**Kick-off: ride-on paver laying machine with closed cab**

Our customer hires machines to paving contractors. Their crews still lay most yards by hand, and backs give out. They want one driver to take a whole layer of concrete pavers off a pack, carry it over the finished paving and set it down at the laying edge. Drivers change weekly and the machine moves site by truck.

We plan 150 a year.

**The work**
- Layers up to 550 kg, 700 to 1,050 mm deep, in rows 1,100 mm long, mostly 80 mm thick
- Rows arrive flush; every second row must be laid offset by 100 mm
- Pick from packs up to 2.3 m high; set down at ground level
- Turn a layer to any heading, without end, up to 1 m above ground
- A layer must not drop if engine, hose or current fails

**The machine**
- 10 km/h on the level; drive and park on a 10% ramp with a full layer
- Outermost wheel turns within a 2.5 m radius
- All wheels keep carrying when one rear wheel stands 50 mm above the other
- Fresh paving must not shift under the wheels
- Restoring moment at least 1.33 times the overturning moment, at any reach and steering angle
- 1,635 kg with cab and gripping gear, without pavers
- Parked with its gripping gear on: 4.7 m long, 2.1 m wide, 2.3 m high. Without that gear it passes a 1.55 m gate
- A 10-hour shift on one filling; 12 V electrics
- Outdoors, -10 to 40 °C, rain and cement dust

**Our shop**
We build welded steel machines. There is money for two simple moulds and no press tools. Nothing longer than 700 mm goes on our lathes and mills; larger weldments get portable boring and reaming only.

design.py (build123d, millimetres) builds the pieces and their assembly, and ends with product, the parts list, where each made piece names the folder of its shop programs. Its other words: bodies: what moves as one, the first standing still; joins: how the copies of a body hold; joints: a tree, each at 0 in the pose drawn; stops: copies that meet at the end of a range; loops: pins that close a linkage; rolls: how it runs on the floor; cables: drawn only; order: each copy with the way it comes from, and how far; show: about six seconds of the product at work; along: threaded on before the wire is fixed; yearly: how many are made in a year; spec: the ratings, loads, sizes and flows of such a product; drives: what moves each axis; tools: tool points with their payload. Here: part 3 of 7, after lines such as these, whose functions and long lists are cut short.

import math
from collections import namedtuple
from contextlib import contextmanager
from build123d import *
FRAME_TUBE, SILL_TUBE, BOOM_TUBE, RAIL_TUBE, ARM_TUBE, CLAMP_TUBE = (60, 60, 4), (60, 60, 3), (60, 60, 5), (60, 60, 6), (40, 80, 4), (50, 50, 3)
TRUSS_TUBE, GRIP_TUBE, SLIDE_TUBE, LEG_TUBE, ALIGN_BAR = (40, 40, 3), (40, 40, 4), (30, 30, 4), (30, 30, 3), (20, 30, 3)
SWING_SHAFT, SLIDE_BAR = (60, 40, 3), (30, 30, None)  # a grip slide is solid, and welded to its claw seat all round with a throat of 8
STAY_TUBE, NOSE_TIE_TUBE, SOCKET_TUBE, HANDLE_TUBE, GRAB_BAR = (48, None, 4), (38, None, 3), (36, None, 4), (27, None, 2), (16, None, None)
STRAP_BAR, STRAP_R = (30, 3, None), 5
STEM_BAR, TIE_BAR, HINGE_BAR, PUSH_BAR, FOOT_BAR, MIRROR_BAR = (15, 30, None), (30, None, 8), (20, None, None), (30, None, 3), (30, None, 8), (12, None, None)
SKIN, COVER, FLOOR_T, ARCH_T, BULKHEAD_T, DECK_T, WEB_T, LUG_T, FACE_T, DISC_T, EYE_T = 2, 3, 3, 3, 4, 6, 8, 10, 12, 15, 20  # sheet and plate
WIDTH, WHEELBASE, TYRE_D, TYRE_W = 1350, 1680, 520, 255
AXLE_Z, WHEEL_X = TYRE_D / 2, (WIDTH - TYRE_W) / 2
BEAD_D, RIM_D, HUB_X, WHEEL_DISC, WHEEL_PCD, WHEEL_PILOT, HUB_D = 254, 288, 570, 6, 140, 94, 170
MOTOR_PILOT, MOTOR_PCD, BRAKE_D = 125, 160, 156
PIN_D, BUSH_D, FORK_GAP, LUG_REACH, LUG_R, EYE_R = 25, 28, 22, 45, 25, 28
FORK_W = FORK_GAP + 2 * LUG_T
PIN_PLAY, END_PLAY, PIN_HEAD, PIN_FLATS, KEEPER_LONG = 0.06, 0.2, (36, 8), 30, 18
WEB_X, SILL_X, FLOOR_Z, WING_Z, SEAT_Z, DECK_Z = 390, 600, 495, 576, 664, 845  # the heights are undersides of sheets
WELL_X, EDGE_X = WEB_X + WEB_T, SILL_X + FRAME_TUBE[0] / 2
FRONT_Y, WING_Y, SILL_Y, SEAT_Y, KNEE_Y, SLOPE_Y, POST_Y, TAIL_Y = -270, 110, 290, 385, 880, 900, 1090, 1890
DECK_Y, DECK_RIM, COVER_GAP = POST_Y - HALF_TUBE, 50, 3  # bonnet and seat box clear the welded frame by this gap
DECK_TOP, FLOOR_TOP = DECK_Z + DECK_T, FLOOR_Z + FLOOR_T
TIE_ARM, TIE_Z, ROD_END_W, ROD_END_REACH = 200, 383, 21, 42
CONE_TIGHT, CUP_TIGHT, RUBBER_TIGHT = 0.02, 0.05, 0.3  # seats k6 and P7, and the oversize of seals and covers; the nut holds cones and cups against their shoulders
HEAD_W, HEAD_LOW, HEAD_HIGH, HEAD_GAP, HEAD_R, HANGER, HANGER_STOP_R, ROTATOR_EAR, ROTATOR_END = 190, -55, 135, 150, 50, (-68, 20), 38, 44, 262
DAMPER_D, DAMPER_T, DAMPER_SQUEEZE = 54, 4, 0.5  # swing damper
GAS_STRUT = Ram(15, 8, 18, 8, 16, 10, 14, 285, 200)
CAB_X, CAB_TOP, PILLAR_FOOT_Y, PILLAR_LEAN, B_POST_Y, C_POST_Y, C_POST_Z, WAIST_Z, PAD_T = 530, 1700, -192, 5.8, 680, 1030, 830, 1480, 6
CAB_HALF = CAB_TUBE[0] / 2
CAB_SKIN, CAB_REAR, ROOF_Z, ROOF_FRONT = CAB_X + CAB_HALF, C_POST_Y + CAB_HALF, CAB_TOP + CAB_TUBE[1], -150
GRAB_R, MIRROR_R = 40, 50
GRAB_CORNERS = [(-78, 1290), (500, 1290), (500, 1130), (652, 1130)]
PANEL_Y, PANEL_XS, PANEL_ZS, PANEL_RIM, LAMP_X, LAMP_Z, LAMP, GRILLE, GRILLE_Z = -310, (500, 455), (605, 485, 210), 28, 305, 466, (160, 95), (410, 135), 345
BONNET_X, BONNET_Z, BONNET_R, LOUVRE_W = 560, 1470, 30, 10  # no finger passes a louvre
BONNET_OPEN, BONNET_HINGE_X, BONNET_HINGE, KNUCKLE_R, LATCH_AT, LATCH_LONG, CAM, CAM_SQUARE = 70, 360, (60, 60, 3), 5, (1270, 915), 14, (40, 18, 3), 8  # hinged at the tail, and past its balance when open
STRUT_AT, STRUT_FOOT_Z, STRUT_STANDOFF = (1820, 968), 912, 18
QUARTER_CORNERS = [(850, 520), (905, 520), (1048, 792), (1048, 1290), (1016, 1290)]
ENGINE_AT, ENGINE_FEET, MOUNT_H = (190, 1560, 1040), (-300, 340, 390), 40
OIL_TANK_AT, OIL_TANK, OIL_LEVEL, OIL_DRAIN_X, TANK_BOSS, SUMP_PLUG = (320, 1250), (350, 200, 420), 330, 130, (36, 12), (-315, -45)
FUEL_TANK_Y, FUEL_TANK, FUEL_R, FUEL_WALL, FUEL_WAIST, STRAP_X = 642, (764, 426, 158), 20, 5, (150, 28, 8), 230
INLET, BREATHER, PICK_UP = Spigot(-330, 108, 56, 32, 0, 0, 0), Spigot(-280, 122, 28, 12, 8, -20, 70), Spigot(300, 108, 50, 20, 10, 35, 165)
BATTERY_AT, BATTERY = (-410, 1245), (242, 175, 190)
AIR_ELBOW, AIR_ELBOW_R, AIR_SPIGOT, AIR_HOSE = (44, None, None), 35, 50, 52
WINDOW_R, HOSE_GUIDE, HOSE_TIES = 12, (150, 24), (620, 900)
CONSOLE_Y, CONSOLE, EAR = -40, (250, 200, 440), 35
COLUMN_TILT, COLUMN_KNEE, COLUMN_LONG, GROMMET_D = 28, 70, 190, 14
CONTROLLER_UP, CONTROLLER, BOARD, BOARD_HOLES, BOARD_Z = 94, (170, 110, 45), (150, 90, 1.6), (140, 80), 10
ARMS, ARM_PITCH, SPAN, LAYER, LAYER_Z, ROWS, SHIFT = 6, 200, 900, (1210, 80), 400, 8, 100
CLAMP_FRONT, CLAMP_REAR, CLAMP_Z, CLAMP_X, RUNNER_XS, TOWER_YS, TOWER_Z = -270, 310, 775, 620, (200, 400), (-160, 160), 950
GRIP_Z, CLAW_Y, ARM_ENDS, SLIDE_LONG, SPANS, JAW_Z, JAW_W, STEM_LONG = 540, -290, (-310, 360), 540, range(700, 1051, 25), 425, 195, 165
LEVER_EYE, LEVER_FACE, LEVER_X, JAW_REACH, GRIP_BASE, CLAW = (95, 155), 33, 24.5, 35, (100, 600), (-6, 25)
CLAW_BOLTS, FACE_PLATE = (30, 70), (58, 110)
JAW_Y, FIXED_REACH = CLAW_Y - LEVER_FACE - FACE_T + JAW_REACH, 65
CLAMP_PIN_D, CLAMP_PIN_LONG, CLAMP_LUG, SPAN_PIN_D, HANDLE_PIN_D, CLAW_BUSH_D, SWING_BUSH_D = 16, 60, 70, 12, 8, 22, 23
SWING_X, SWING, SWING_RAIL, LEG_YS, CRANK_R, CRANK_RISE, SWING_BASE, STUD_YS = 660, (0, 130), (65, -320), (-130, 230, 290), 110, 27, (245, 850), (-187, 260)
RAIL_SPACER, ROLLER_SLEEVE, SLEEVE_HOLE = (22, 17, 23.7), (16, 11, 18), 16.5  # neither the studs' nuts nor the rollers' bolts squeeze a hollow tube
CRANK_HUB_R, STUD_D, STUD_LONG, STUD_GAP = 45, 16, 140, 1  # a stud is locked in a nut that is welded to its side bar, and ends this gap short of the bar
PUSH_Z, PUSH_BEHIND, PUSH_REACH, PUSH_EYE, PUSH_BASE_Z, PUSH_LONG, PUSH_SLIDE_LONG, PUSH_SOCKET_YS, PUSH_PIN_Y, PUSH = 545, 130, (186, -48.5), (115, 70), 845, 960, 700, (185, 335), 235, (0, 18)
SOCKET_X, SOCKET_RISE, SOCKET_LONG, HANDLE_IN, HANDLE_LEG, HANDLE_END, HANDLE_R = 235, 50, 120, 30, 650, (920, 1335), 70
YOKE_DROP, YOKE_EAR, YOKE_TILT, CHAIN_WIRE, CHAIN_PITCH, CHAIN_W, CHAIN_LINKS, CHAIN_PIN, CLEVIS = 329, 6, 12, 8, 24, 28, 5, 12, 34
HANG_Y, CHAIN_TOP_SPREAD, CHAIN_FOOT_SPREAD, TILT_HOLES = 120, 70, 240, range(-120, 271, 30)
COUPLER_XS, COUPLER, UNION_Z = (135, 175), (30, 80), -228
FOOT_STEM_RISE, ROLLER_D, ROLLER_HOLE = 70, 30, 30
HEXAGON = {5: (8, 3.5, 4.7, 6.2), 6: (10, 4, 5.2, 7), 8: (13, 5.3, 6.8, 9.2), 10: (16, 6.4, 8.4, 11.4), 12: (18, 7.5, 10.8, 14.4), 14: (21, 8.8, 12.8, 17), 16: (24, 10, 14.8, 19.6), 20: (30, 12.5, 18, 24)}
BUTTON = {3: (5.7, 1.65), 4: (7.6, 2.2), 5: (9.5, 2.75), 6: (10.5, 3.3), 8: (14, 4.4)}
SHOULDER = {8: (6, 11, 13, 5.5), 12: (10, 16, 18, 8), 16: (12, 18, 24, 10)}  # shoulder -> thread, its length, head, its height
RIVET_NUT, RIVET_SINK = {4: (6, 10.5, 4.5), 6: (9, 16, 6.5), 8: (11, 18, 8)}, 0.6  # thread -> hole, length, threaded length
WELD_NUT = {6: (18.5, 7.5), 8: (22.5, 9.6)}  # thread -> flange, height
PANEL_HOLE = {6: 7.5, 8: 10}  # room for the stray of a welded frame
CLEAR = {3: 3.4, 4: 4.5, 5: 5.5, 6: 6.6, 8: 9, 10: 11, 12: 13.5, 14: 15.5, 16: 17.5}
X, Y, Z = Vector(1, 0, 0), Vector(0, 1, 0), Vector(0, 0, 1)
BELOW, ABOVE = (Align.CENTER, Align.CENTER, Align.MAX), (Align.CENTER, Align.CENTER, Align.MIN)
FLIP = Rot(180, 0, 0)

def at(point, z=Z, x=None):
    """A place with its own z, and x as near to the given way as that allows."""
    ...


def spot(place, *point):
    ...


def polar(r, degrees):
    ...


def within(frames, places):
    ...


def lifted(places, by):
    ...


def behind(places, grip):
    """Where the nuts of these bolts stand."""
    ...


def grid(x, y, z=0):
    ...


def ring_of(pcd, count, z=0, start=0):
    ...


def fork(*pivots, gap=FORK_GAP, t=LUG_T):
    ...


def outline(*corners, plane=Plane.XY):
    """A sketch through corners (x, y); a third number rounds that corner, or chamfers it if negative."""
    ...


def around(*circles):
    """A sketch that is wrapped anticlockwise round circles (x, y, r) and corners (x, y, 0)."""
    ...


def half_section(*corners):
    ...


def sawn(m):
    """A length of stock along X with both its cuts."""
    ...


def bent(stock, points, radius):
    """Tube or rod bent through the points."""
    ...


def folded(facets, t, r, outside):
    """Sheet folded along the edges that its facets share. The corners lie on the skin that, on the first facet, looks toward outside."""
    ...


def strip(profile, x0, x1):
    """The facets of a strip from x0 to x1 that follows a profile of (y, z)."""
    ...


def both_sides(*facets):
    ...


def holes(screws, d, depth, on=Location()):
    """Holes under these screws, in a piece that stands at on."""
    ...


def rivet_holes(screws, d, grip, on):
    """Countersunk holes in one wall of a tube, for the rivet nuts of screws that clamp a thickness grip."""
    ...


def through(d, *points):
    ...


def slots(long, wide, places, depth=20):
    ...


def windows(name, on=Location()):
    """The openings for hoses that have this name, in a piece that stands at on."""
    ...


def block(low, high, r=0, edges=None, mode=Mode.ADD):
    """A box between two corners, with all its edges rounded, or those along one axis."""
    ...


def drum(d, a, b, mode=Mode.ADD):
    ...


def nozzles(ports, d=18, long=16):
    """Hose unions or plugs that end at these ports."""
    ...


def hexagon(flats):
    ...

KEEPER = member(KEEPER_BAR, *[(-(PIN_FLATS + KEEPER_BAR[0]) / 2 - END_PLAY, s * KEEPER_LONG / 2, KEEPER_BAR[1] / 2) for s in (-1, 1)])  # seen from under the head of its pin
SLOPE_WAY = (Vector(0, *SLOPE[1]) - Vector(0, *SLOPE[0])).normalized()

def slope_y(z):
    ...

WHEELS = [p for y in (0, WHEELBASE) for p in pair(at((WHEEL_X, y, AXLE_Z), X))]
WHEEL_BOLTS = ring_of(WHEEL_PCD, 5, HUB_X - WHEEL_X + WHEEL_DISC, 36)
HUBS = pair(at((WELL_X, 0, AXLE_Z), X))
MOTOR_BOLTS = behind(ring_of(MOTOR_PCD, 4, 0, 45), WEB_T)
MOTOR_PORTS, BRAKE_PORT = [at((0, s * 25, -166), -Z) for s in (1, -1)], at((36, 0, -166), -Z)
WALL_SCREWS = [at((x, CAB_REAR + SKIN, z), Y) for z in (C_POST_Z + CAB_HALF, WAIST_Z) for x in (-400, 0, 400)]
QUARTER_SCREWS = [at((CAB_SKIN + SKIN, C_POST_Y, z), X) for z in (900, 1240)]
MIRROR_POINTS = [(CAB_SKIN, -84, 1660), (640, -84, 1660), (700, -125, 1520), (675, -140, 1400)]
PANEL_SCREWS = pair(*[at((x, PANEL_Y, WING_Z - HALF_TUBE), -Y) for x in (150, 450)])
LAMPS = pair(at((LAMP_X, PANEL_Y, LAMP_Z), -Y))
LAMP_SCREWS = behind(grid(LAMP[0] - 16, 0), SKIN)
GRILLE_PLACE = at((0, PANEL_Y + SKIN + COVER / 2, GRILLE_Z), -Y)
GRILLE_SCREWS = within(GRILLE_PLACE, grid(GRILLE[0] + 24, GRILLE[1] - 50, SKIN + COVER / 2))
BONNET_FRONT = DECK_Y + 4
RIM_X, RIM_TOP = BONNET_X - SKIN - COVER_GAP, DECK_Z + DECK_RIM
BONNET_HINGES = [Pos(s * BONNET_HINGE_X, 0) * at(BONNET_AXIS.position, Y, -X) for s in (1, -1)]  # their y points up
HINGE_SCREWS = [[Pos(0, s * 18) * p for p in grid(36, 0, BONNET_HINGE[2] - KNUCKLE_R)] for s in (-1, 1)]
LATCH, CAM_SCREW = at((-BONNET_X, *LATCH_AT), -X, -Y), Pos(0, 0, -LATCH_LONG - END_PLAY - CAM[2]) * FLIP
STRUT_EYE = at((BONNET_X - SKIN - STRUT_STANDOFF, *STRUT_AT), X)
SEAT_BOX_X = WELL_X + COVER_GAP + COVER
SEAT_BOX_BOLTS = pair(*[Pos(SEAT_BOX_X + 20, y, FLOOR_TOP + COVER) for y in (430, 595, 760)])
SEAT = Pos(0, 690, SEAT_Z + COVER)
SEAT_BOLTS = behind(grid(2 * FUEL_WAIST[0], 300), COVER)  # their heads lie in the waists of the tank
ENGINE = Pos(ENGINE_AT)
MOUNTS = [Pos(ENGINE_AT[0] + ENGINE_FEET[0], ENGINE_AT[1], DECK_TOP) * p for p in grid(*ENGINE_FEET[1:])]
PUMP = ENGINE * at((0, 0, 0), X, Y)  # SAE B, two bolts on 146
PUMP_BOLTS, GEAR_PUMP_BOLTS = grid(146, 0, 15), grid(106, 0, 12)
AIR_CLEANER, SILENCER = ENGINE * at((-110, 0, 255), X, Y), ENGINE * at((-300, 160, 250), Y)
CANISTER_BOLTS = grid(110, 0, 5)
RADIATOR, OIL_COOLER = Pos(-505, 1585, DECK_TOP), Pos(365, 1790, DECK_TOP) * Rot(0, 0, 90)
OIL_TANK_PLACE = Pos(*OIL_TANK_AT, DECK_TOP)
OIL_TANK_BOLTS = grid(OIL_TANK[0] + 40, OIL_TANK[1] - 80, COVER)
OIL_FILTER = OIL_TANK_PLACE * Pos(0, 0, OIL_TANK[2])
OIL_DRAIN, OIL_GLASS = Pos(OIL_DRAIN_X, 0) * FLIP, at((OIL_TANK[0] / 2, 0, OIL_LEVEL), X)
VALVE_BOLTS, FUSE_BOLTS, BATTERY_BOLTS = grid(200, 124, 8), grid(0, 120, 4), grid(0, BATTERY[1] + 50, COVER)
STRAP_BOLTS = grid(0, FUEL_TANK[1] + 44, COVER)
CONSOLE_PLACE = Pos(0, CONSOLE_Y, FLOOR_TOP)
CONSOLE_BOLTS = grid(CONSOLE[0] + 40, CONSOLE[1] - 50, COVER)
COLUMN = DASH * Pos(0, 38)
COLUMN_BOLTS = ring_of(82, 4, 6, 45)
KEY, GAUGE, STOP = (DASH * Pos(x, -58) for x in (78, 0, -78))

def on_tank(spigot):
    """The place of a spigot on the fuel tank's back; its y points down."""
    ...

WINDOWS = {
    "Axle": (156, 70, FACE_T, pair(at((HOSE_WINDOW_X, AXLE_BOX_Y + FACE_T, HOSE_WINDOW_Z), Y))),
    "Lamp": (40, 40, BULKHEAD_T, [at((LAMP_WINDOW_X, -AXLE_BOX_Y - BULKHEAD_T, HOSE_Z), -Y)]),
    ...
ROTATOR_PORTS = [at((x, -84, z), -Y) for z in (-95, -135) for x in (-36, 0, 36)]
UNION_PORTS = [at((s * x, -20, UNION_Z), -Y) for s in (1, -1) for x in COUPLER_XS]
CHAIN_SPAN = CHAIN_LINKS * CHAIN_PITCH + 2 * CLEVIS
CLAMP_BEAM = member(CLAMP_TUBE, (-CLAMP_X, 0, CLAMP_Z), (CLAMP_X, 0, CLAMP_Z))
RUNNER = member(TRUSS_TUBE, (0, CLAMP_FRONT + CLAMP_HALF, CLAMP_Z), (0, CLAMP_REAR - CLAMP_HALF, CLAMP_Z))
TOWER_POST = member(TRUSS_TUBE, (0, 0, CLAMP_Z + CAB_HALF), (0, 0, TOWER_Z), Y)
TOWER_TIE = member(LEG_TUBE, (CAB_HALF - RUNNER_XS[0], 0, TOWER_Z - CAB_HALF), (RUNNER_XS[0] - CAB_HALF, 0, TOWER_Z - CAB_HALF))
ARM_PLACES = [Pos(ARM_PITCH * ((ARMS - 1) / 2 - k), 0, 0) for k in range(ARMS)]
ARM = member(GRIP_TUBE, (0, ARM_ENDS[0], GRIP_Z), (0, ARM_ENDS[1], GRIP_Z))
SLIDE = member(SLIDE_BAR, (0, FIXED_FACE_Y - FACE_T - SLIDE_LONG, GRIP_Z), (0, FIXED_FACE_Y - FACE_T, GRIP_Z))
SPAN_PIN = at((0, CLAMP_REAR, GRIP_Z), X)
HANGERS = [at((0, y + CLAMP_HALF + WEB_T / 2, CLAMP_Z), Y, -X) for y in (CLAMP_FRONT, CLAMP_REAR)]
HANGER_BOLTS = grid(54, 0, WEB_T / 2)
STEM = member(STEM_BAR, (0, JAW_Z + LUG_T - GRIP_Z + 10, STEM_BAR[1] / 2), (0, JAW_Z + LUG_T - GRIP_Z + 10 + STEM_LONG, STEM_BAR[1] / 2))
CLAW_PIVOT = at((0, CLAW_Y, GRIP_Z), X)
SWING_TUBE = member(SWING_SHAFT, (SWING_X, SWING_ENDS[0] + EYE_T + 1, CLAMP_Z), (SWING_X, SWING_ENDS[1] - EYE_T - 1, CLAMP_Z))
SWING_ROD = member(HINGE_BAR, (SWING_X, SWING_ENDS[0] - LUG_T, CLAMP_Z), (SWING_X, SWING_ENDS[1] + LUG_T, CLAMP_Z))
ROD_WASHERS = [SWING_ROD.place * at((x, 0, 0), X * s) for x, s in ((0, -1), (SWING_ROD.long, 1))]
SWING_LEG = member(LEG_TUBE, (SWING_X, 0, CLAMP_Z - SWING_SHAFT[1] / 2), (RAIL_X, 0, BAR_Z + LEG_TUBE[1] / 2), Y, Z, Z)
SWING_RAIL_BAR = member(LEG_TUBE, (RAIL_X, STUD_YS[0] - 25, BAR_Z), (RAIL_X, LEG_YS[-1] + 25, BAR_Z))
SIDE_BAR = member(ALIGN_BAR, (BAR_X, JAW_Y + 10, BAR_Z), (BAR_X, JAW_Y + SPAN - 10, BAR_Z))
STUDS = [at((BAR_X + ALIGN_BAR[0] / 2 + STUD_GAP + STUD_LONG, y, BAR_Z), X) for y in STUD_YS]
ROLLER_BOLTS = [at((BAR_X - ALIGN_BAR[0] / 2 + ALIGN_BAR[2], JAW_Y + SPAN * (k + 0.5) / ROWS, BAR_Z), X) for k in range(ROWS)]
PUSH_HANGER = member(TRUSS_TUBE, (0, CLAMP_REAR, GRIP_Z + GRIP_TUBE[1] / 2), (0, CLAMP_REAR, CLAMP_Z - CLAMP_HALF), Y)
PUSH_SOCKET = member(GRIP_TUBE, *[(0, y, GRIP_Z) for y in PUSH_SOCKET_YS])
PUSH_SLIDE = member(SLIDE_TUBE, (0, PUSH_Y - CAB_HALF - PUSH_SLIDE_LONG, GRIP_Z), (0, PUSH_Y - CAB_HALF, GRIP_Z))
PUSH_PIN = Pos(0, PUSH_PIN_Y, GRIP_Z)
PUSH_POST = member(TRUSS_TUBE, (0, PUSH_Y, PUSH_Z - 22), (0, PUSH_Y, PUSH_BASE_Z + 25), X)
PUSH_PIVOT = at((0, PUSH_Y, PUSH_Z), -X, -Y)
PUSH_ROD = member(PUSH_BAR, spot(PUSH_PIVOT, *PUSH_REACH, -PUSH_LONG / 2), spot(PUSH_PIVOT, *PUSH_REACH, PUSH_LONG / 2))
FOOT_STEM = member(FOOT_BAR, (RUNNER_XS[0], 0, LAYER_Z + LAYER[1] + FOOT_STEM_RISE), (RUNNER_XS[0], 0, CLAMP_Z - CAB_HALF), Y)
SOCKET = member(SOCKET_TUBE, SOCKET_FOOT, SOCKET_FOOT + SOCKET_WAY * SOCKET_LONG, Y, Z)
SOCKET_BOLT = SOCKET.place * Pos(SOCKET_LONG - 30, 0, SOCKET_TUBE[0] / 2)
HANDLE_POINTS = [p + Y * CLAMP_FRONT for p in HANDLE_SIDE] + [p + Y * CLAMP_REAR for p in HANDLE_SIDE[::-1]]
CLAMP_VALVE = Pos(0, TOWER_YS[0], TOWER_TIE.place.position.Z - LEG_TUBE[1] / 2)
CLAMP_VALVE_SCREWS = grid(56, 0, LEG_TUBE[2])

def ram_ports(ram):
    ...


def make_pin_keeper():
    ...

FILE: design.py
def make_grab_rail():
    with BuildPart() as rail:
        bent(GRAB_BAR, [(*p, 0) for p in GRAB_CORNERS], GRAB_R)
    return rail.part


def make_door_stop():
    with BuildPart() as stop:
        extrude(outline((-15, 0), (0, 0), (0, 22, 3), (-15, 22, 3)), LUG_T / 2, both=True)
    return stop.part


def make_left_mirror_arm():
    with BuildPart() as arm:
        bent(MIRROR_BAR, MIRROR_POINTS, MIRROR_R)
    return arm.part


def make_right_mirror_arm():
    with BuildPart() as arm:
        add(make_left_mirror_arm())
        mirror(about=Plane.YZ, mode=Mode.REPLACE)
    return arm.part


def make_rear_wall():
    with BuildPart() as wall:
        extrude(outline((CAB_SKIN, 800, 5), (CAB_SKIN, WAIST_Z + 10, 5), (-CAB_SKIN, WAIST_Z + 10, 5), (-CAB_SKIN, 800, 5)), SKIN / 2, both=True)
        holes(WALL_SCREWS, PANEL_HOLE[6], SKIN, at((0, CAB_REAR + SKIN / 2, 0), -Y))
    return wall.part


def make_quarter_panel():
    with BuildPart() as panel:
        extrude(outline(*[(*c, 5) for c in QUARTER_CORNERS]), SKIN / 2, both=True)
        holes(QUARTER_SCREWS, PANEL_HOLE[6], SKIN, at((CAB_SKIN + SKIN / 2, 0, 0), X))
    return panel.part


def make_front_panel():
    (wide, narrow), (top, step, low), y, rim = PANEL_XS, PANEL_ZS, PANEL_Y, PANEL_Y + PANEL_RIM
    half = [(wide, y, top), (wide, y, step), (narrow, y, step), (narrow, y, low)]
    with BuildPart() as panel:
        folded([[*half, *[(-x, y, z) for x, _, z in half[::-1]]], *both_sides([(wide, y, top - 12), (wide, y, step), (wide, rim, step), (wide, rim, top - 12)],
                                                                               [(narrow, y, step - 25), (narrow, y, low + 12), (narrow, rim, low + 12), (narrow, rim, step - 25)]),
                *strip([(y, top), (y + 58, top)], 12 - wide, wide - 12), *strip([(y, low), (rim, low)], 12 - narrow, narrow - 12)], SKIN, 8, -Y)
        slots(*GRILLE, [GRILLE_PLACE])
        slots(LAMP[0] - 38, LAMP[1] - 28, LAMPS)
        holes(PANEL_SCREWS, PANEL_HOLE[8], SKIN)
        holes([*GRILLE_SCREWS, *within(LAMPS, LAMP_SCREWS)], CLEAR[5], SKIN)
    return panel.part


def make_grille():
    with BuildPart() as grille:
        with BuildSketch():
            RectangleRounded(GRILLE[0] + 48, GRILLE[1] + 16, 10)
        extrude(amount=COVER / 2, both=True)
        slots(GRILLE[0] - 50, 8, grid(0, GRILLE[1] - 40))
        holes(GRILLE_SCREWS, CLEAR[5], 10, GRILLE_PLACE)
    return grille.part


def make_bonnet():
    front, x = BONNET_FRONT, BONNET_X
    with BuildPart() as bonnet:
        folded([*strip([(front, BONNET_Z), (TAIL_Y, BONNET_Z)], -x, x), *both_sides([(x, front, BONNET_Z), (x, TAIL_Y, BONNET_Z), (x, TAIL_Y, DECK_TOP), (x, front, DECK_TOP)])], SKIN, BONNET_R, Z)
        slots(150, LOUVRE_W, [at((x, 1305, 1110 + 28 * k), X) for k in range(5)])
        slots(380, LOUVRE_W, [at((-x, RADIATOR.position.Y, 930 + 21 * k), X) for k in range(19)])
        windows("Bonnet")
        holes(lifted([STRUT_EYE], STRUT_STANDOFF + SKIN), CLEAR[8], SKIN)
        holes([LATCH], 22.5, SKIN)
    return bonnet.part


def make_tail_panel():
    x, low, top = BONNET_X - SKIN, RIM_TOP + COVER_GAP, BONNET_Z - SKIN
    with BuildPart() as panel:
        extrude(outline((x, low), (x, top, BONNET_R), (-x, top, BONNET_R), (-x, low)), SKIN / 2, both=True)
        slots(380, LOUVRE_W, [Pos(s * 305, 965 + 21 * k) for s in (1, -1) for k in range(18)])
        holes(within(BONNET_HINGES, HINGE_SCREWS[1]), PANEL_HOLE[6], 12, at((0, TAIL_Y - SKIN / 2, 0), -Y))
    return panel.part


def make_strut_lug():
    foot = DECK_TOP - STRUT_FOOT_Z
    with BuildPart() as lug:
        extrude(around((0, 0, 16), (foot, 55, 0), (foot, -55, 0)), DECK_T / 2, both=True)
        Hole(CLEAR[8] / 2)
    return lug.part


def make_bonnet_catch():
    tip, nose, foot = CAM[0] + 6, CAM[1] / 2 + END_PLAY, RIM_TOP - 30 - LATCH_AT[1]
    with BuildPart() as catch:  # the latch's cam turns under its nose
        extrude(outline((tip, foot), (tip + 22, foot), (tip + 22, nose + 16, 8), (24, nose + 16, 4), (24, nose, 4), (tip, nose, 2)), DECK_T / 2, both=True)
    return catch.part


def make_seat_box():
    x, top, low, front = SEAT_BOX_X, SEAT.position.Z, FLOOR_TOP + COVER, SEAT_Y - COVER
    rear, step = slope_y(top) - (COVER + 1) / SLOPE_WAY.Z, WING_Z + FLOOR_T + COVER_GAP
    lip = Vector(0, rear, top) + SLOPE_WAY * 35
    side = [(x, SEAT_Y + 8, top), (x, rear - 12, top), (x, rear - 12, top - 14), (x, SLOPE_Y - 8, low + 14), (x, SLOPE_Y - 8, low), (x, SEAT_Y + 8, low)]
    foot = [(x, SEAT_Y + 8, low), (x, SLOPE_Y - 8, low), (x + EAR, SLOPE_Y - 8, low), (x + EAR, SEAT_Y + 8, low)]
    half = [(x - 8, front, top), (x - 8, front, step), (WEB_X - COVER_GAP, front, step), (WEB_X - COVER_GAP, front, low)]
    with BuildPart() as box:  # it stands on its feet, clear of the side plates
        folded([*strip([(front, top), (rear, top)], -x, x), *both_sides(side, foot), [*half, *[(-a, b, c) for a, b, c in half[::-1]]],
                *strip([(rear, top), (lip.Y, lip.Z)], 8 - x, x - 8)], COVER, 4, Z)
        holes(SEAT_BOX_BOLTS, PANEL_HOLE[8], COVER)
        holes(within(SEAT, SEAT_BOLTS), CLEAR[8], COVER)
        windows("Seat")
    return box.part


def case_back(size):
    """Top, back and foot of a welded case, with ears on the foot."""
    w, d, h = size[0] / 2, size[1] / 2, size[2]
    folded([*strip([(d, 0), (d, h), (-d, h)], -w, w), [(x, y, 0) for x, y in ((w, d), (w, d - 16), (w + EAR, d - 16), (w + EAR, -d), (-w - EAR, -d), (-w - EAR, d - 16), (-w, d - 16), (-w, d))]], COVER, 3, Y)


def case_front(size):
    """Front and sides of a welded case."""
    w, d, low, high = size[0] / 2, size[1] / 2, COVER, size[2] - COVER
    folded([*strip([(-d, low), (-d, high)], -w, w), *both_sides([(w, -d, low), (w, d - 6, low), (w, d - 3, low + 3), (w, d - 3, high - 3), (w, d - 6, high), (w, -d, high)])], SKIN, 3, -Y)


def make_console_back():
    with BuildPart() as console:
        case_back(CONSOLE)
        holes(CONSOLE_BOLTS, CLEAR[8], COVER)
        holes(within(COLUMN, COLUMN_BOLTS), CLEAR[10], 12, CONSOLE_PLACE)
        for place, d in ((COLUMN, 46), (KEY, 22.5), (STOP, 22.5), (GAUGE, 52.5)):
            holes([place], d, COVER, CONSOLE_PLACE)
        slots(190, 150, [Pos(0, 8)])
    return console.part


def make_console_front():
    with BuildPart() as console:
        case_front(CONSOLE)
    return console.part


def make_oil_tank_back():
    with BuildPart() as tank:
        case_back(OIL_TANK)
        holes(OIL_TANK_BOLTS, CLEAR[8], COVER)
        holes([OIL_FILTER], 82, COVER, OIL_TANK_PLACE)
        holes([OIL_DRAIN], 24, COVER)
    return tank.part


def make_oil_tank_front():
    with BuildPart() as tank:
        case_front(OIL_TANK)
        holes([OIL_GLASS], 24, SKIN)
    return tank.part


def fuel_form(wall):
    """The fuel tank's outside, or with wall its inside. Three waists with flanks of 30 degrees stiffen it."""
    (w, d, h), (pitch, wide, deep) = FUEL_TANK, FUEL_WAIST
    floor = wide / 2 + wall * math.tan(math.radians(15))
    rim = floor + deep / math.tan(math.radians(30))
    with BuildPart() as form:
        block((wall - w / 2, wall - d / 2, wall), (w / 2 - wall, d / 2 - wall, h - wall), FUEL_R - wall)
        for x in (pitch, 0, -pitch):
            block((x - rim, -d, -h), (x + rim, d, 2 * h), mode=Mode.SUBTRACT)
            for along, sunk in ((-rim, wall), (-floor, wall + deep), (floor, wall + deep), (rim, wall)):
                with BuildSketch(Plane((x + along, 0, h / 2), Y, X)):
                    RectangleRounded(d - 2 * sunk, h - 2 * sunk, FUEL_R - sunk)
            loft(ruled=True)
    return form.part


def make_fuel_tank():
    with BuildPart() as tank:  # 45 litres
        add(fuel_form(0))
        add(fuel_form(FUEL_WALL), mode=Mode.SUBTRACT)
        for spigot in (INLET, BREATHER, PICK_UP):
            holes([on_tank(spigot)], spigot.hole, 2 * FUEL_WALL)
    return tank.part


def hoop(depth, high):
    """The middle line of a strap over a box, with a foot on each side."""
    half = STRAP_BAR[1] / 2
    y, top = depth / 2 + half, high + half
    return [(0, -y - 38, half), (0, -y, half), (0, -y, top), (0, y, top), (0, y, half), (0, y + 38, half)]


def make_tank_strap():
    with BuildPart() as strap:
        bent(STRAP_BAR, hoop(*FUEL_TANK[1:]), STRAP_R)
        holes(STRAP_BOLTS, CLEAR[8], COVER)
    return strap.part


def make_battery_strap():
    with BuildPart() as strap:
        bent(STRAP_BAR, hoop(*BATTERY[1:]), STRAP_R)
        holes(BATTERY_BOLTS, CLEAR[8], COVER)
    return strap.part


def make_hose_guide():
    with BuildPart() as guide:
        bent(STRAP_BAR, hoop(*HOSE_GUIDE), STRAP_R)
    return guide.part


def make_controller_board():
    with BuildPart() as board:
        Box(*BOARD, align=ABOVE)
        through(3.2, *grid(*BOARD_HOLES))
    return board.part


# ---------------------------------------------------------------- clamp

def make_clamp_beam():
    with BuildPart() as beam:
        sawn(CLAMP_BEAM)
        rivet_holes(within(within(ARM_PLACES, HANGERS[:1]), HANGER_BOLTS), 8, WEB_T, Pos(0, CLAMP_FRONT) * CLAMP_BEAM.place)
    return beam.part


def make_runner():
    with BuildPart() as runner:
        sawn(RUNNER)
    return runner.part


def make_tower_post():
    with BuildPart() as post:
        sawn(TOWER_POST)
    return post.part


def make_tower_tie():
    front, screws = Pos(0, TOWER_YS[0]) * TOWER_TIE.place, within(CLAMP_VALVE, CLAMP_VALVE_SCREWS)
    with BuildPart() as tie:
        sawn(TOWER_TIE)
        holes(screws, CLEAR[8], LEG_TUBE[2], front)
        holes(behind(screws, 0), 16, LEG_TUBE[1], front)  # the screws' heads pass
    return tie.part


def make_tilt_bar():
    front, rear = TOWER_YS[0] - 15, TILT_HOLES[-1] + 22
    with BuildPart() as bar:  # the holes that the chains hang in set the clamp's tilt
        extrude(outline((front, -20, 8), (rear, -20, 8), (rear, 20, 8), (front, 20, 8)), LUG_T / 2, both=True)
        through(CHAIN_PIN + 0.2, *[(y, 0) for y in TILT_HOLES if abs(y - TOWER_YS[1]) > 30])
    return bar.part


def make_cylinder_lug():
    with BuildPart() as lug:
        extrude(around((0, 0, 18), (-CLAMP_LUG, 18, 0), (-CLAMP_LUG, -18, 0)), LUG_T / 2, both=True)
        Hole(CLAMP_PIN_D / 2)
    return lug.part


def make_hinge_lug():
    with BuildPart() as lug:
        extrude(around((0, 0, 22), (-100, 16, 0), (-100, -16, 0)), LUG_T / 2, both=True)
        Hole(HINGE_BAR[0] / 2 + 0.15)
    return lug.part


def make_foot_stem():
    with BuildPart() as stem:
        sawn(FOOT_STEM)
        holes([at((0, 0, 0), -X)], 16, 55)
    return stem.part


def make_handle_socket():
    with BuildPart() as socket:
        sawn(SOCKET)
        holes([SOCKET_BOLT], HANDLE_PIN_D + 0.5, SOCKET_TUBE[0], SOCKET.place)
    return socket.part


def make_handle():
    with BuildPart() as handle:
        bent(HANDLE_TUBE, HANDLE_POINTS, HANDLE_R)
        holes([Pos(0, y) * SOCKET_BOLT for y in (CLAMP_FRONT, CLAMP_REAR)], CLEAR[HANDLE_PIN_D], SOCKET_TUBE[0])
    return handle.part


def span_holes(pin, spans, tube):
    holes(lifted([Pos(0, SPAN - span) * pin for span in spans], GRIP_TUBE[0] / 2), SPAN_PIN_D + 0.2, GRIP_TUBE[0], tube.place)


def make_grip_arm():
    with BuildPart() as arm:
        sawn(ARM)
        holes(lifted([CLAW_PIVOT], GRIP_TUBE[0] / 2), CLAW_BUSH_D, GRIP_TUBE[0], ARM.place)
        span_holes(SPAN_PIN, [SPAN], ARM)
    return arm.part


def make_grip_slide():
    with BuildPart() as slide:
        sawn(SLIDE)
        span_holes(SPAN_PIN, SPANS, SLIDE)
    return slide.part


def make_arm_hanger():
    foot, half = GRIP_Z + GRIP_TUBE[1] / 2 - CLAMP_Z, GRIP_TUBE[0] / 2 - 3
    with BuildPart() as hanger:
        extrude(outline((40, 20, 6), (-40, 20, 6), (-40, -20, 6), (-half, -45, 20), (-half, foot), (half, foot), (half, -45, 20), (40, -20, 6)), WEB_T / 2, both=True)
        holes(HANGER_BOLTS, CLEAR[8], WEB_T)
    return hanger.part


def make_claw_lever():
    with BuildPart() as lever:
        extrude(around((-LEVER_FACE, -55, 0), (0, 0, 26), (*LEVER_EYE, 18), (-LEVER_FACE, 40, 0)), WEB_T / 2, both=True)
        through(CLAMP_PIN_D, (0, 0), LEVER_EYE)
    return lever.part


def make_claw_seat():
    with BuildPart() as seat:
        with BuildSketch():
            RectangleRounded(*FACE_PLATE, 4)
        extrude(amount=-FACE_T)
        through(12, *grid(*CLAW_BOLTS))
    return seat.part

def make_claw_strap():
    with BuildPart() as strap:
        with BuildSketch():
            RectangleRounded(FACE_PLATE[0] + 4, 32, 6)
        extrude(amount=WEB_T)
        through(CLEAR[12], *grid(CLAW_BOLTS[0], 0))
    return strap.part


def make_claw_stem():
    with BuildPart() as stem:
        sawn(STEM)
    return stem.part


def make_straight_jaw():
    with BuildPart() as jaw:
        extrude(outline((JAW_W / 2, JAW_REACH), (-JAW_W / 2, JAW_REACH), (-JAW_W / 2, -38, -25), (JAW_W / 2, -38, -25)), LUG_T / 2, both=True)
    return jaw.part


def make_tapered_jaw():
    with BuildPart() as jaw:
        extrude(outline((JAW_W / 2, FIXED_REACH), (-JAW_W / 2, FIXED_REACH), (-JAW_W / 2, 35), (-25, -38), (25, -38), (JAW_W / 2, 35)), LUG_T / 2, both=True)
    return jaw.part


def make_swing_tube():
    with BuildPart() as tube:
        sawn(SWING_TUBE)
    return tube.part


def make_swing_cap():
    with BuildPart() as cap:
        with BuildSketch():
            RectangleRounded(*SWING_SHAFT[:2], 1.5 * SWING_SHAFT[2])
        extrude(amount=EYE_T / 2, both=True)
        Hole(SWING_BUSH_D / 2)
    return cap.part


def make_swing_crank():
    with BuildPart() as crank:
        extrude(around((0, 0, CRANK_HUB_R), (*polar(CRANK_R, CRANK_RISE), 18)), LUG_T / 2, both=True)
        with BuildSketch():
            with Locations((0.25, 0.25)):
                RectangleRounded(SWING_SHAFT[0] + 0.5, SWING_SHAFT[1] + 0.5, 1.5 * SWING_SHAFT[2])
        extrude(amount=LUG_T, both=True, mode=Mode.SUBTRACT)
        through(CLAMP_PIN_D, polar(CRANK_R, CRANK_RISE))
    return crank.part


def make_swing_leg():
    with BuildPart() as leg:
        sawn(SWING_LEG)
    return leg.part


def make_swing_rail():
    with BuildPart() as rail:
        sawn(SWING_RAIL_BAR)
        holes(STUDS, CLEAR[STUD_D], STUD_LONG, SWING_RAIL_BAR.place)
    return rail.part


def make_hinge_rod():
    with BuildPart() as rod:
        sawn(SWING_ROD)
        holes(ROD_WASHERS, 12, 32, SWING_ROD.place)
    return rod.part


def make_side_bar():
    with BuildPart() as bar:
        sawn(SIDE_BAR)
        holes(ROLLER_BOLTS, CLEAR[10], ALIGN_BAR[2], SIDE_BAR.place)
        holes(behind(ROLLER_BOLTS, 0), SLEEVE_HOLE, ALIGN_BAR[0], SIDE_BAR.place)  # a sleeve passes the outer wall and bears on the inner one
    return bar.part


def make_shifting_roller():
    with BuildPart() as roller:
        revolve(half_section((0, -ROLLER_HOLE), (5, -ROLLER_HOLE), (5, 0), (ROLLER_D / 2, 0, -1), (ROLLER_D / 2, -SHIFT, -3), (0, -SHIFT)), Axis.Z)
    return roller.part


def make_push_hanger():
    with BuildPart() as hanger:
        sawn(PUSH_HANGER)
    return hanger.part


def make_push_socket():
    with BuildPart() as socket:
        sawn(PUSH_SOCKET)
        span_holes(PUSH_PIN, [SPAN], PUSH_SOCKET)
    return socket.part


def make_push_slide():
    with BuildPart() as slide:
        sawn(PUSH_SLIDE)
        span_holes(PUSH_PIN, SPANS, PUSH_SLIDE)
    return slide.part


def make_push_post():
    with BuildPart() as post:
        sawn(PUSH_POST)
        holes(lifted([PUSH_PIVOT], CAB_HALF), CLAW_BUSH_D, TRUSS_TUBE[0], PUSH_POST.place)
    return post.part


def make_push_lever():
    with BuildPart() as lever:
        extrude(around((0, 0, 20), (*PUSH_REACH, 0.4 * PUSH_BAR[0]), (*PUSH_EYE, 18)), WEB_T / 2, both=True)
        through(CLAMP_PIN_D, (0, 0), PUSH_EYE)
        through(PUSH_BAR[0], PUSH_REACH)  # a saddle on the bar
    return lever.part


def make_push_bar():
    with BuildPart() as bar:
        sawn(PUSH_ROD)
    return bar.part


# ---------------------------------------------------------------- bought: standard parts

def make_bolt(d, long):
    with BuildPart() as bolt:
        extrude(hexagon(HEXAGON[d][0]), HEXAGON[d][1])
        Cylinder(d / 2, long, align=BELOW)
    return bolt.part


def make_claw_bolt():
    with BuildPart() as bolt:
        extrude(hexagon(16), 11.5)
        Cylinder(13, 2.5, align=ABOVE)
        Cylinder(6, 50, align=BELOW)
    return bolt.part


def make_screw(d, long):
    head, high = BUTTON[d]
    with BuildPart() as screw:
        revolve(half_section((0, -long), (d / 2, -long), (d / 2, 0), (head / 2, 0), (head / 2, high / 4), (0.7 * head / 2, 0.8 * high), (0.4 * head / 2, high), (0, high)), Axis.Z)
        extrude(Pos(0, 0, high) * hexagon(0.62 * d), -0.6 * high, mode=Mode.SUBTRACT)
    return screw.part


def make_nut(d, locking=False):
    flats, _, high, locked = HEXAGON[d]
    with BuildPart() as nut:
        extrude(hexagon(flats), high)
        if locking:
            Cylinder(0.46 * flats, locked, align=ABOVE)
        Hole(d / 2)
    return nut.part


def make_jam_nut():
    with BuildPart() as nut:
        extrude(hexagon(HEXAGON[16][0]), 8)
        Hole(8)
    return nut.part


def make_grommet():
    r = GROMMET_D / 2
    with BuildPart() as grommet:
        revolve(half_section((3, 2), (r + 2, 2, 1), (r + 2, 0), (r, 0), (r, -FLOOR_T), (r + 0.8, -FLOOR_T), (r - 0.5, -FLOOR_T - 2), (3, -FLOOR_T - 2)), Axis.Z)
    return grommet.part


def edge_trim(name):
    """A rubber strip laid round an opening: a lip on the sheet's face, a lining, and a barb behind."""
    long, wide, t, _ = WINDOWS[name]
    for grow, top, high, mode in ((5, 2, 2, Mode.ADD), (0, 0, t, Mode.ADD), (0.8, -t, 2, Mode.ADD), (-2, 2, t + 4, Mode.SUBTRACT)):
        with BuildSketch(Plane.XY.offset(top)) as ring:
            RectangleRounded(long + 2 * grow, wide + 2 * grow, WINDOW_R + grow)
        extrude(ring.sketch, -high, mode=mode)


def make_edge_trim(name):
    with BuildPart() as trim:
        edge_trim(name)
    return trim.part


def make_bonnet_trim():
    with BuildPart() as trim:
        edge_trim("Bonnet")
        split(bisect_by=Plane.XZ, keep=Keep.BOTTOM)
    return trim.part


def make_cable_tie():
    w, high = ARM_TUBE[0], ARM_TUBE[1] + 30
    with BuildPart() as tie:  # round a nose arm and the hoses on its back
        with BuildSketch(Plane.YZ):
            with Locations((0, (high - ARM_TUBE[1]) / 2)):
                RectangleRounded(w + 3, high + 3, 7.5)
                RectangleRounded(w, high, 6, mode=Mode.SUBTRACT)
        extrude(amount=3.8, both=True)
    return tie.part


def make_rivet_nut(d):
    hole, long, threaded = RIVET_NUT[d]
    r, neck = hole / 2, 0.6 * d
    with BuildPart() as nut:
        revolve(half_section((neck, 0), (r + RIVET_SINK, 0), (r, -RIVET_SINK), (r, -long, -0.3), (d / 2, -long), (d / 2, threaded - long), (neck, threaded - long)), Axis.Z)
    return nut.part


def make_weld_nut(d):
    flange, high = WELD_NUT[d]
    with BuildPart() as nut:
        extrude(hexagon(HEXAGON[d][0]), high)
        Cylinder(flange / 2, d / 4, align=ABOVE)
        Hole(d / 2)
    return nut.part


def make_weld_stud():
    with BuildPart() as stud:
        Cylinder(3.75, 1, align=ABOVE)
        Cylinder(3, 16, align=ABOVE)
    return stud.part


def make_shoulder_screw(d, long):
    thread, threaded, head, high = SHOULDER[d]
    with BuildPart() as screw:
        Cylinder(head / 2, high, align=ABOVE)
        Cylinder(d / 2 - 0.02, long + END_PLAY, align=BELOW)
        Cylinder(thread / 2, long + threaded, align=BELOW)
        extrude(Pos(0, 0, high) * hexagon(d / 2), -0.4 * d, mode=Mode.SUBTRACT)
    return screw.part


def make_sleeve(outside, bore, long, align=ABOVE):
    """Bush, spacer, washer, stud or round nut."""
    with BuildPart() as sleeve:
        Cylinder(outside / 2, long, align=align)
        if bore:
            Hole(bore / 2)
    return sleeve.part


def race(b, z):
    """Radius of a bearing's outer raceway, at z from the cone's back."""
    return b.od / 2 - 3 - 0.27 * (z - b.t + b.outer)


def make_bearing_cup(b):
    with BuildPart() as cup:
        revolve(half_section((race(b, b.t - b.outer), b.t - b.outer), (b.od / 2, b.t - b.outer), (b.od / 2, b.t, 1.5), (race(b, b.t), b.t)), Axis.Z)
    return cup.part


def make_bearing_cone(b):
    with BuildPart() as cone:  # inner ring, with its rollers and cage as one crown
        revolve(half_section((b.bore / 2, 0, b.corner), (b.bore / 2 + 8, 0), (b.bore / 2 + 8, 3), (race(b, 4) - 0.04, 4), (race(b, b.inner - 2) - 0.04, b.inner - 2), (b.bore / 2 + 5, b.inner - 1),
                             (b.bore / 2 + 5, b.inner), (b.bore / 2, b.inner)), Axis.Z)
    return cone.part


def make_shaft_seal(b, shaft):
    r, lip = (b.od + RUBBER_TIGHT) / 2, shaft / 2 - 0.4
    with BuildPart() as seal:
        revolve(half_section((r, 0), (r, b.seal), (r - 2, b.seal), (r - 2, 2), (lip + 3, 2), (lip + 2, b.seal - 2), (lip, b.seal - 3), (lip + 1, 0)), Axis.Z)
    return seal.part


def make_bearing_nut(b):
    with BuildPart() as nut:
        Cylinder(b.nut / 2, b.nut_h, align=ABOVE)
        Hole(b.thread / 2)
        with PolarLocations(b.nut / 2, 4):
            Box(6, 6, b.nut_h, align=ABOVE, mode=Mode.SUBTRACT)
        extrude(Pos(*polar((b.nut + b.thread) / 4, 45), b.nut_h) * hexagon(3), -4, mode=Mode.SUBTRACT)  # the socket of its locking screw
    return nut.part


def make_grease_cap(b):
    r = (b.od + RUBBER_TIGHT) / 2
    with BuildPart() as cap:
        revolve(half_section((r, -b.seal), (r, 0, -1), (0, 0), (0, -2), (r - 2, -2, 1), (r - 2, -b.seal)), Axis.Z)
    return cap.part


def make_grease_nipple():
    with BuildPart() as nipple:
        extrude(hexagon(7), 3)
        revolve(half_section((0, -5.5), (3, -5.5), (3, 3), (2.4, 6), (3.2, 8), (2, 10.5), (0, 10.5)), Axis.Z)
    return nipple.part


def make_rod_end():
    with BuildPart() as end:
        Cylinder(21, 15)
        drum(15, (0, 0, 0), (24, 0, 0))
        drum(16, (22, 0, 0), (66, 0, 0))
        Sphere(14.35, mode=Mode.SUBTRACT)
    return end.part


def make_rod_end_ball():
    with BuildPart() as ball:
        Sphere(14.3)
        Box(40, 40, ROD_END_W, mode=Mode.INTERSECT)
        Hole(8.05)
    return ball.part


def make_tube_plug(stock):
    w, h, wall = stock
    with BuildPart() as plug:
        block((-w / 2, -h / 2, 0), (w / 2, h / 2, 4), 1.5 * wall, Axis.Z)
        block((wall - w / 2, wall - h / 2, -14), (w / 2 - wall, h / 2 - wall, 0), 0.5 * wall, Axis.Z)
        block((wall + 3 - w / 2, wall + 3 - h / 2, -14), (w / 2 - wall - 3, h / 2 - wall - 3, 0), mode=Mode.SUBTRACT)
    return plug.part


def make_round_plug(stock):
    r, bore = stock[0] / 2, stock[0] / 2 - stock[2]
    with BuildPart() as plug:
        revolve(half_section((0, 4), (r, 4, 2), (r, 0), (bore, 0), (bore, -14, -1), (bore - 3, -14), (bore - 3, 0), (0, 0)), Axis.Z)
    return plug.part


def clevis():
    """A shackle's bow that hangs from a pin along Y."""
    r = LUG_T + END_PLAY / 2
    drop = CLEVIS + LUG_T / 2 - r - 0.1
    with BuildPart() as bow:
        with BuildLine(Plane.YZ):
            Line((-r, -10), (-r, -drop))
            ThreePointArc((-r, -drop), (0, -drop - r), (r, -drop))
            Line((r, -drop), (r, -10))
        with BuildSketch(Plane.XY.offset(-10)):
            with Locations((0, -r)):
                Circle(LUG_T / 2 - 0.2)
        sweep()
        for s in (1, -1):
            drum(26, (0, s * (r - LUG_T / 2), 0), (0, s * (r + LUG_T / 2), 0))
        drum(CHAIN_PIN + 0.1, (0, -30, 0), (0, 30, 0), Mode.SUBTRACT)
    return bow.part.solid()


def make_chain_sling():
    r = (CHAIN_W - CHAIN_WIRE) / 2
    side = (CHAIN_PITCH + CHAIN_WIRE) / 2 - r + 0.1
    with BuildPart() as link:
        with BuildLine(Plane.XZ):
            Line((-r, 0), (-r, side))
            ThreePointArc((-r, side), (0, side + r), (r, side))
            Line((r, side), (r, -side))
            ThreePointArc((r, -side), (0, -side - r), (-r, -side))
            Line((-r, -side), (-r, 0))
        with BuildSketch():
            with Locations((-r, 0)):
                Circle(CHAIN_WIRE / 2)
        sweep()
    links = [Location((0, 0, -CLEVIS - (k + 0.5) * CHAIN_PITCH), (0, 0, 90 * (k % 2))) * link.part.solid() for k in range(CHAIN_LINKS)]
    return Part([clevis(), *links, Pos(0, 0, -CHAIN_SPAN) * FLIP * clevis()])


def make_depth_foot():
    with BuildPart() as foot:
        revolve(half_section((0, 0), (50, 0), (50, 5), (14, 18), (8, 18), (8, 110), (0, 110)), Axis.Z)
    return foot.part


def make_rubber_foot():
    with BuildPart() as foot:
        Cylinder(6, DECK_T, align=BELOW)
    return foot.part


# ---------------------------------------------------------------- bought: cylinders, motors and wheels

def ram_eye(ram, side, greased):
    Cylinder(ram.eye / 2, ram.wide)
    block((0, -0.4 * ram.eye, -min(ram.wide, ram.rod + 4) / 2), (side * ram.neck, 0.4 * ram.eye, min(ram.wide, ram.rod + 4) / 2))
    if greased:
        drum(6, (0, 0, 0), (0, ram.eye / 2 + 9, 0))  # nipple
    Hole(ram.pin / 2 + 0.03)


def make_barrel(ram, hydraulic=True):
    front, floor = ram.closed - ram.neck - 2, ram.neck + 8
    with BuildPart() as barrel:
        ram_eye(ram, 1, hydraulic)
        drum(ram.tube, (ram.neck, 0, 0), (front, 0, 0))
        if hydraulic:
            nozzles(ram_ports(ram), 18, 16)
        drum(ram.bore, (floor, 0, 0), (floor + ram.bore / 2 + ram.stroke + 1, 0, 0), Mode.SUBTRACT)
        drum(ram.rod + 0.1, (floor, 0, 0), (front, 0, 0), Mode.SUBTRACT)
    return barrel.part


def make_rod(ram, hydraulic=True):
    tail = ram.neck + 8.5 - ram.closed
    with BuildPart() as rod:
        ram_eye(ram, -1, hydraulic)
        drum(ram.rod, (tail, 0, 0), (-ram.neck, 0, 0))
        drum(ram.bore - 0.1, (tail, 0, 0), (tail + ram.bore / 2, 0, 0))
    return rod.part


def make_strut_stud():
    side, pin = GAS_STRUT.wide / 2 + END_PLAY, GAS_STRUT.pin / 2
    with BuildPart() as stud:
        revolve(half_section((0, -side - 2), (pin + 2, -side - 2), (pin + 2, -side), (pin, -side), (pin, side), (8, side), (8, STRUT_STANDOFF), (0, STRUT_STANDOFF)), Axis.Z)
        holes([Pos(0, 0, STRUT_STANDOFF)], 8, 11.5)
    return stud.part


def make_wheel_motor():
    with BuildPart() as motor:
        block((-72, -72, 0), (72, 72, 20), 14, Axis.Z)
        revolve(half_section((0, -150), (52, -150, -4), (52, -90), (58, -90), (58, -WEB_T), (MOTOR_PILOT / 2, -WEB_T), (MOTOR_PILOT / 2, 20), (BRAKE_D / 2, 20), (BRAKE_D / 2, 105, -6),
                             (22.55, 105), (22.55, 40), (0, 40)), Axis.Z)
        nozzles(MOTOR_PORTS, 22)
        nozzles([BRAKE_PORT], 14)
        holes(MOTOR_BOLTS, 12, WEB_T + 20)
    return motor.part


def make_motor_hub():
    face = HUB_X - WELL_X
    with BuildPart() as hub:
        revolve(half_section((0, 41), (22.5, 41), (22.5, 107), (40, 107), (40, face - DISC_T), (HUB_D / 2, face - DISC_T), (HUB_D / 2, face), (WHEEL_PILOT / 2 - 0.1, face), (WHEEL_PILOT / 2 - 0.1, face + 14, -2),
                             (0, face + 14)), Axis.Z)
        extrude(Pos(0, 0, face + 14) * hexagon(46), 16)
        holes(within(WHEELS[0], WHEEL_BOLTS), 14, 30, HUBS[0])
    return hub.part


def make_rim():
    bead, lip, disc = BEAD_D / 2, RIM_D / 2, HUB_X - WHEEL_X
    outside = [(lip, 112), (lip, 104), (bead, 104), (bead, 72), (110, 60), (110, -60), (bead, -72), (bead, -104), (lip, -104), (lip, -112)]
    inside = [(bead - 3, -112, 8), (bead - 3, -74), (107, -62), (107, disc + 14), (90, disc), (WHEEL_PILOT / 2, disc), (WHEEL_PILOT / 2, disc + WHEEL_DISC), (88, disc + WHEEL_DISC), (107, disc + 22), (107, 62), (bead - 3, 74), (bead - 3, 112, 8)]
    with BuildPart() as rim:
        revolve(half_section(*outside, *inside), Axis.Z)
        holes(WHEEL_BOLTS, CLEAR[14], WHEEL_DISC)
    return rim.part


def make_tyre():
    r, half, bead = TYRE_D / 2, TYRE_W / 2, BEAD_D / 2
    side = [(bead, 90), (bead, 104), (RIM_D / 2 + 1, 104), (175, half, 30), (r - 4, half, 42), (r, 66)]
    grooves = [c for z in (60, 20, -20, -60) for c in ((r, z + 3), (r - 7, z + 2), (r - 7, z - 2), (r, z - 3))]
    room = [(r - 16, -half + 10, 32), (178, -half + 10, 24), (150, -92), (bead, -90)]
    turned = lambda corners: [(c[0], -c[1], *c[2:]) for c in corners[::-1]]
    with BuildPart() as tyre:
        revolve(half_section(*side, *grooves, *turned(side), *room[-2::-1], *turned(room[-2::-1])), Axis.Z)
        with Locations(*grid(0, 0, 96), *grid(0, 0, -96)):
            with PolarLocations(r, 24):
                Box(18, 7, 50, mode=Mode.SUBTRACT)
    return tyre.part


def make_rotator():
    with BuildPart() as body:
        ear = HEAD_GAP / 2 - DAMPER_T + DAMPER_SQUEEZE
        drum(DAMPER_D, (-ear, 0, 0), (ear, 0, 0))
        block((-55, -ROTATOR_EAR / 2, -65), (55, ROTATOR_EAR / 2, 0))
        revolve(half_section((0, -60), (70, -60, -8), (70, -165), (74, -165), (74, -195, -3), (40.05, -195), (40.05, -175), (55, -175), (55, -110), (0, -110)), Axis.Z)
        block((-52, -72, -152), (52, -58, -78), 3)
        for place in ring_of(120, 8, -195, 22.5):  # heads of the flange's bolts
            extrude(place * hexagon(16), -6.5)
        nozzles(ROTATOR_PORTS)
        drum(PIN_D + 0.06, (-HEAD_GAP, 0, 0), (HEAD_GAP, 0, 0), Mode.SUBTRACT)
    return body.part


def make_rotator_shaft():
    with BuildPart() as shaft:
        revolve(half_section((0, -111), (54.9, -111), (54.9, -174.95), (40, -174.95), (40, -ROTATOR_END), (0, -ROTATOR_END)), Axis.Z)
        block((-COUPLER_XS[1] - 20, -20, UNION_Z - 18), (COUPLER_XS[1] + 20, 20, UNION_Z + 18), 3, Axis.X)
        holes(UNION_PORTS, 22, 16)
        for place in fork(at((0, 0, -YOKE_DROP), -Y)):
            extrude(place * around((0, 0, 26), (32, YOKE_DROP - ROTATOR_END + 1, 0), (-32, YOKE_DROP - ROTATOR_END + 1, 0)), LUG_T / 2, both=True)
        drum(PIN_D, (0, -30, -YOKE_DROP), (0, 30, -YOKE_DROP), Mode.SUBTRACT)
        add(at((0, -FORK_W / 2, -YOKE_DROP), -Y) * KEEPER.place * make_pin_keeper())
    return shaft.part


def make_hose_coupler():
    r, long = COUPLER[0] / 2, COUPLER[1]
    with BuildPart() as coupler:  # plug and socket, joined
        revolve(half_section((0, -12), (11, -12), (11, 18), (r, 18, -1), (r, 48, -1), (12, 48), (12, long - 12), (10, long - 12), (10, long), (0, long)), Axis.Z)
        for z in (0, long - 24):
            extrude(Pos(0, 0, z) * hexagon(27), 12)
    return coupler.part


# ---------------------------------------------------------------- bought: engine bay

ENGINE_PORTS = {"starter": at((-200, -225, 10), -Y), "alternator": at((-404, -175, 190), X), "earth": at((-350, -126, -60), -Y), "plug": at((-250, -176, 130), -Y), "fuel": at((-300, -176, 130), -Y),
                "return": at((-330, -176, 130), -Y),
                "top hose": at((-536, 60, 270), -X), "bottom hose": at((-536, 90, 40), -X), "air": at((-250, -130, 340), X)}
RADIATOR_PORTS = [at((46, 170, 470), X), at((46, 170, 40), X)]
OIL_COOLER_PORTS = [at((-47, 105, z), -X) for z in (350, 40)]
BATTERY_POLES = [Pos(x, 55, BATTERY[2] + 24) for x in (90, -90)]
POLE_PORTS = [Pos(x, 0, 22) for x in (0, -30)]
FUSE_PORTS = [at((-56, y, z), -X) for z in (22, 50) for y in (-32, -11, 11, 32)] + [at((-26, -62, 45), -Y)]
VALVE_PLUG, FAN_PLUG, SEAT_PLUG = at((0, -62, 75), -Y), at((0, -55, 45), -Y), at((-150, 205, 30), Y)


def engine_mounts():
    return within(ENGINE.inverse(), lifted(MOUNTS, MOUNT_H + LUG_T))


def air_elbow(port, root):
    """An elbow that ends at this port; root leads from its corner into what it stands on."""
    corner = spot(port, 0, 0, -AIR_SPIGOT)
    bent(AIR_ELBOW, [corner + root, corner, port.position], AIR_ELBOW_R)


def make_engine():
    foot = DECK_TOP + MOUNT_H - ENGINE_AT[2]
    with BuildPart() as engine:
        drum(300, (0, 0, 0), (-90, 0, 0))  # flywheel housing
        block((-520, -110, -90), (-90, 110, 210), 15, Axis.X)  # crankcase
        block((-500, -95, -170), (-130, 95, -90), 20, Axis.Z)  # sump
        extrude(Pos(*SUMP_PLUG, -170) * hexagon(19), -9)
        block((-520, -95, 210), (-110, 95, 300), 10, Axis.X)  # head
        block((-500, -65, 280), (-130, 65, 360), 18)  # rocker cover
        for y in (-130, 125):  # manifolds with a branch to each of the four cylinders
            drum(40, (-140, y, 250), (-480, y, 250))
            for k in range(4):
                drum(30, (-175 - 90 * k, 0, 250), (-175 - 90 * k, y, 250))
        air_elbow(ENGINE_PORTS["air"], Z * -90)
        block((-372, 125, 225), (-228, 160, 275), 8, Axis.Y)  # exhaust flange
        drum(120, (-420, -175, 190), (-550, -175, 190))  # alternator
        block((-510, -150, 130), (-470, -100, 170))
        drum(90, (-80, -166, 10), (-270, -166, 10))  # starter
        block((-130, -170, -20), (-80, -100, 40))
        block((-350, -162, 90), (-210, -100, 170), 8)  # injection pump
        drum(76, (-430, 100, 40), (-430, 200, 40))  # oil filter
        for z, d in ((0, 120), (190, 100)):  # pulleys
            drum(d, (-520, 0, z), (-555, 0, z))
        for x in (ENGINE_FEET[0] + s * ENGINE_FEET[1] / 2 for s in (1, -1)):  # feet
            for s in (1, -1):
                block((x - 30, s * 100, foot), (x + 30, s * (ENGINE_FEET[2] / 2 + 28), foot + LUG_T))
                block((x - 30, s * 100, foot), (x + 30, s * 118, -50))
        nozzles(ENGINE_PORTS.values(), 22, 20)
        holes(engine_mounts(), CLEAR[10], LUG_T)
        holes(within(PUMP, PUMP_BOLTS), 12, 40, ENGINE)
        holes([PUMP], 101.6, 12, ENGINE)
        holes(within([AIR_CLEANER, SILENCER], CANISTER_BOLTS), 8, 22, ENGINE)
    return engine.part


def make_engine_mount():
    with BuildPart() as mount:
        Cylinder(28, MOUNT_H, align=ABOVE)
        holes([Pos(0, 0, MOUNT_H), FLIP], 10, 16)
    return mount.part
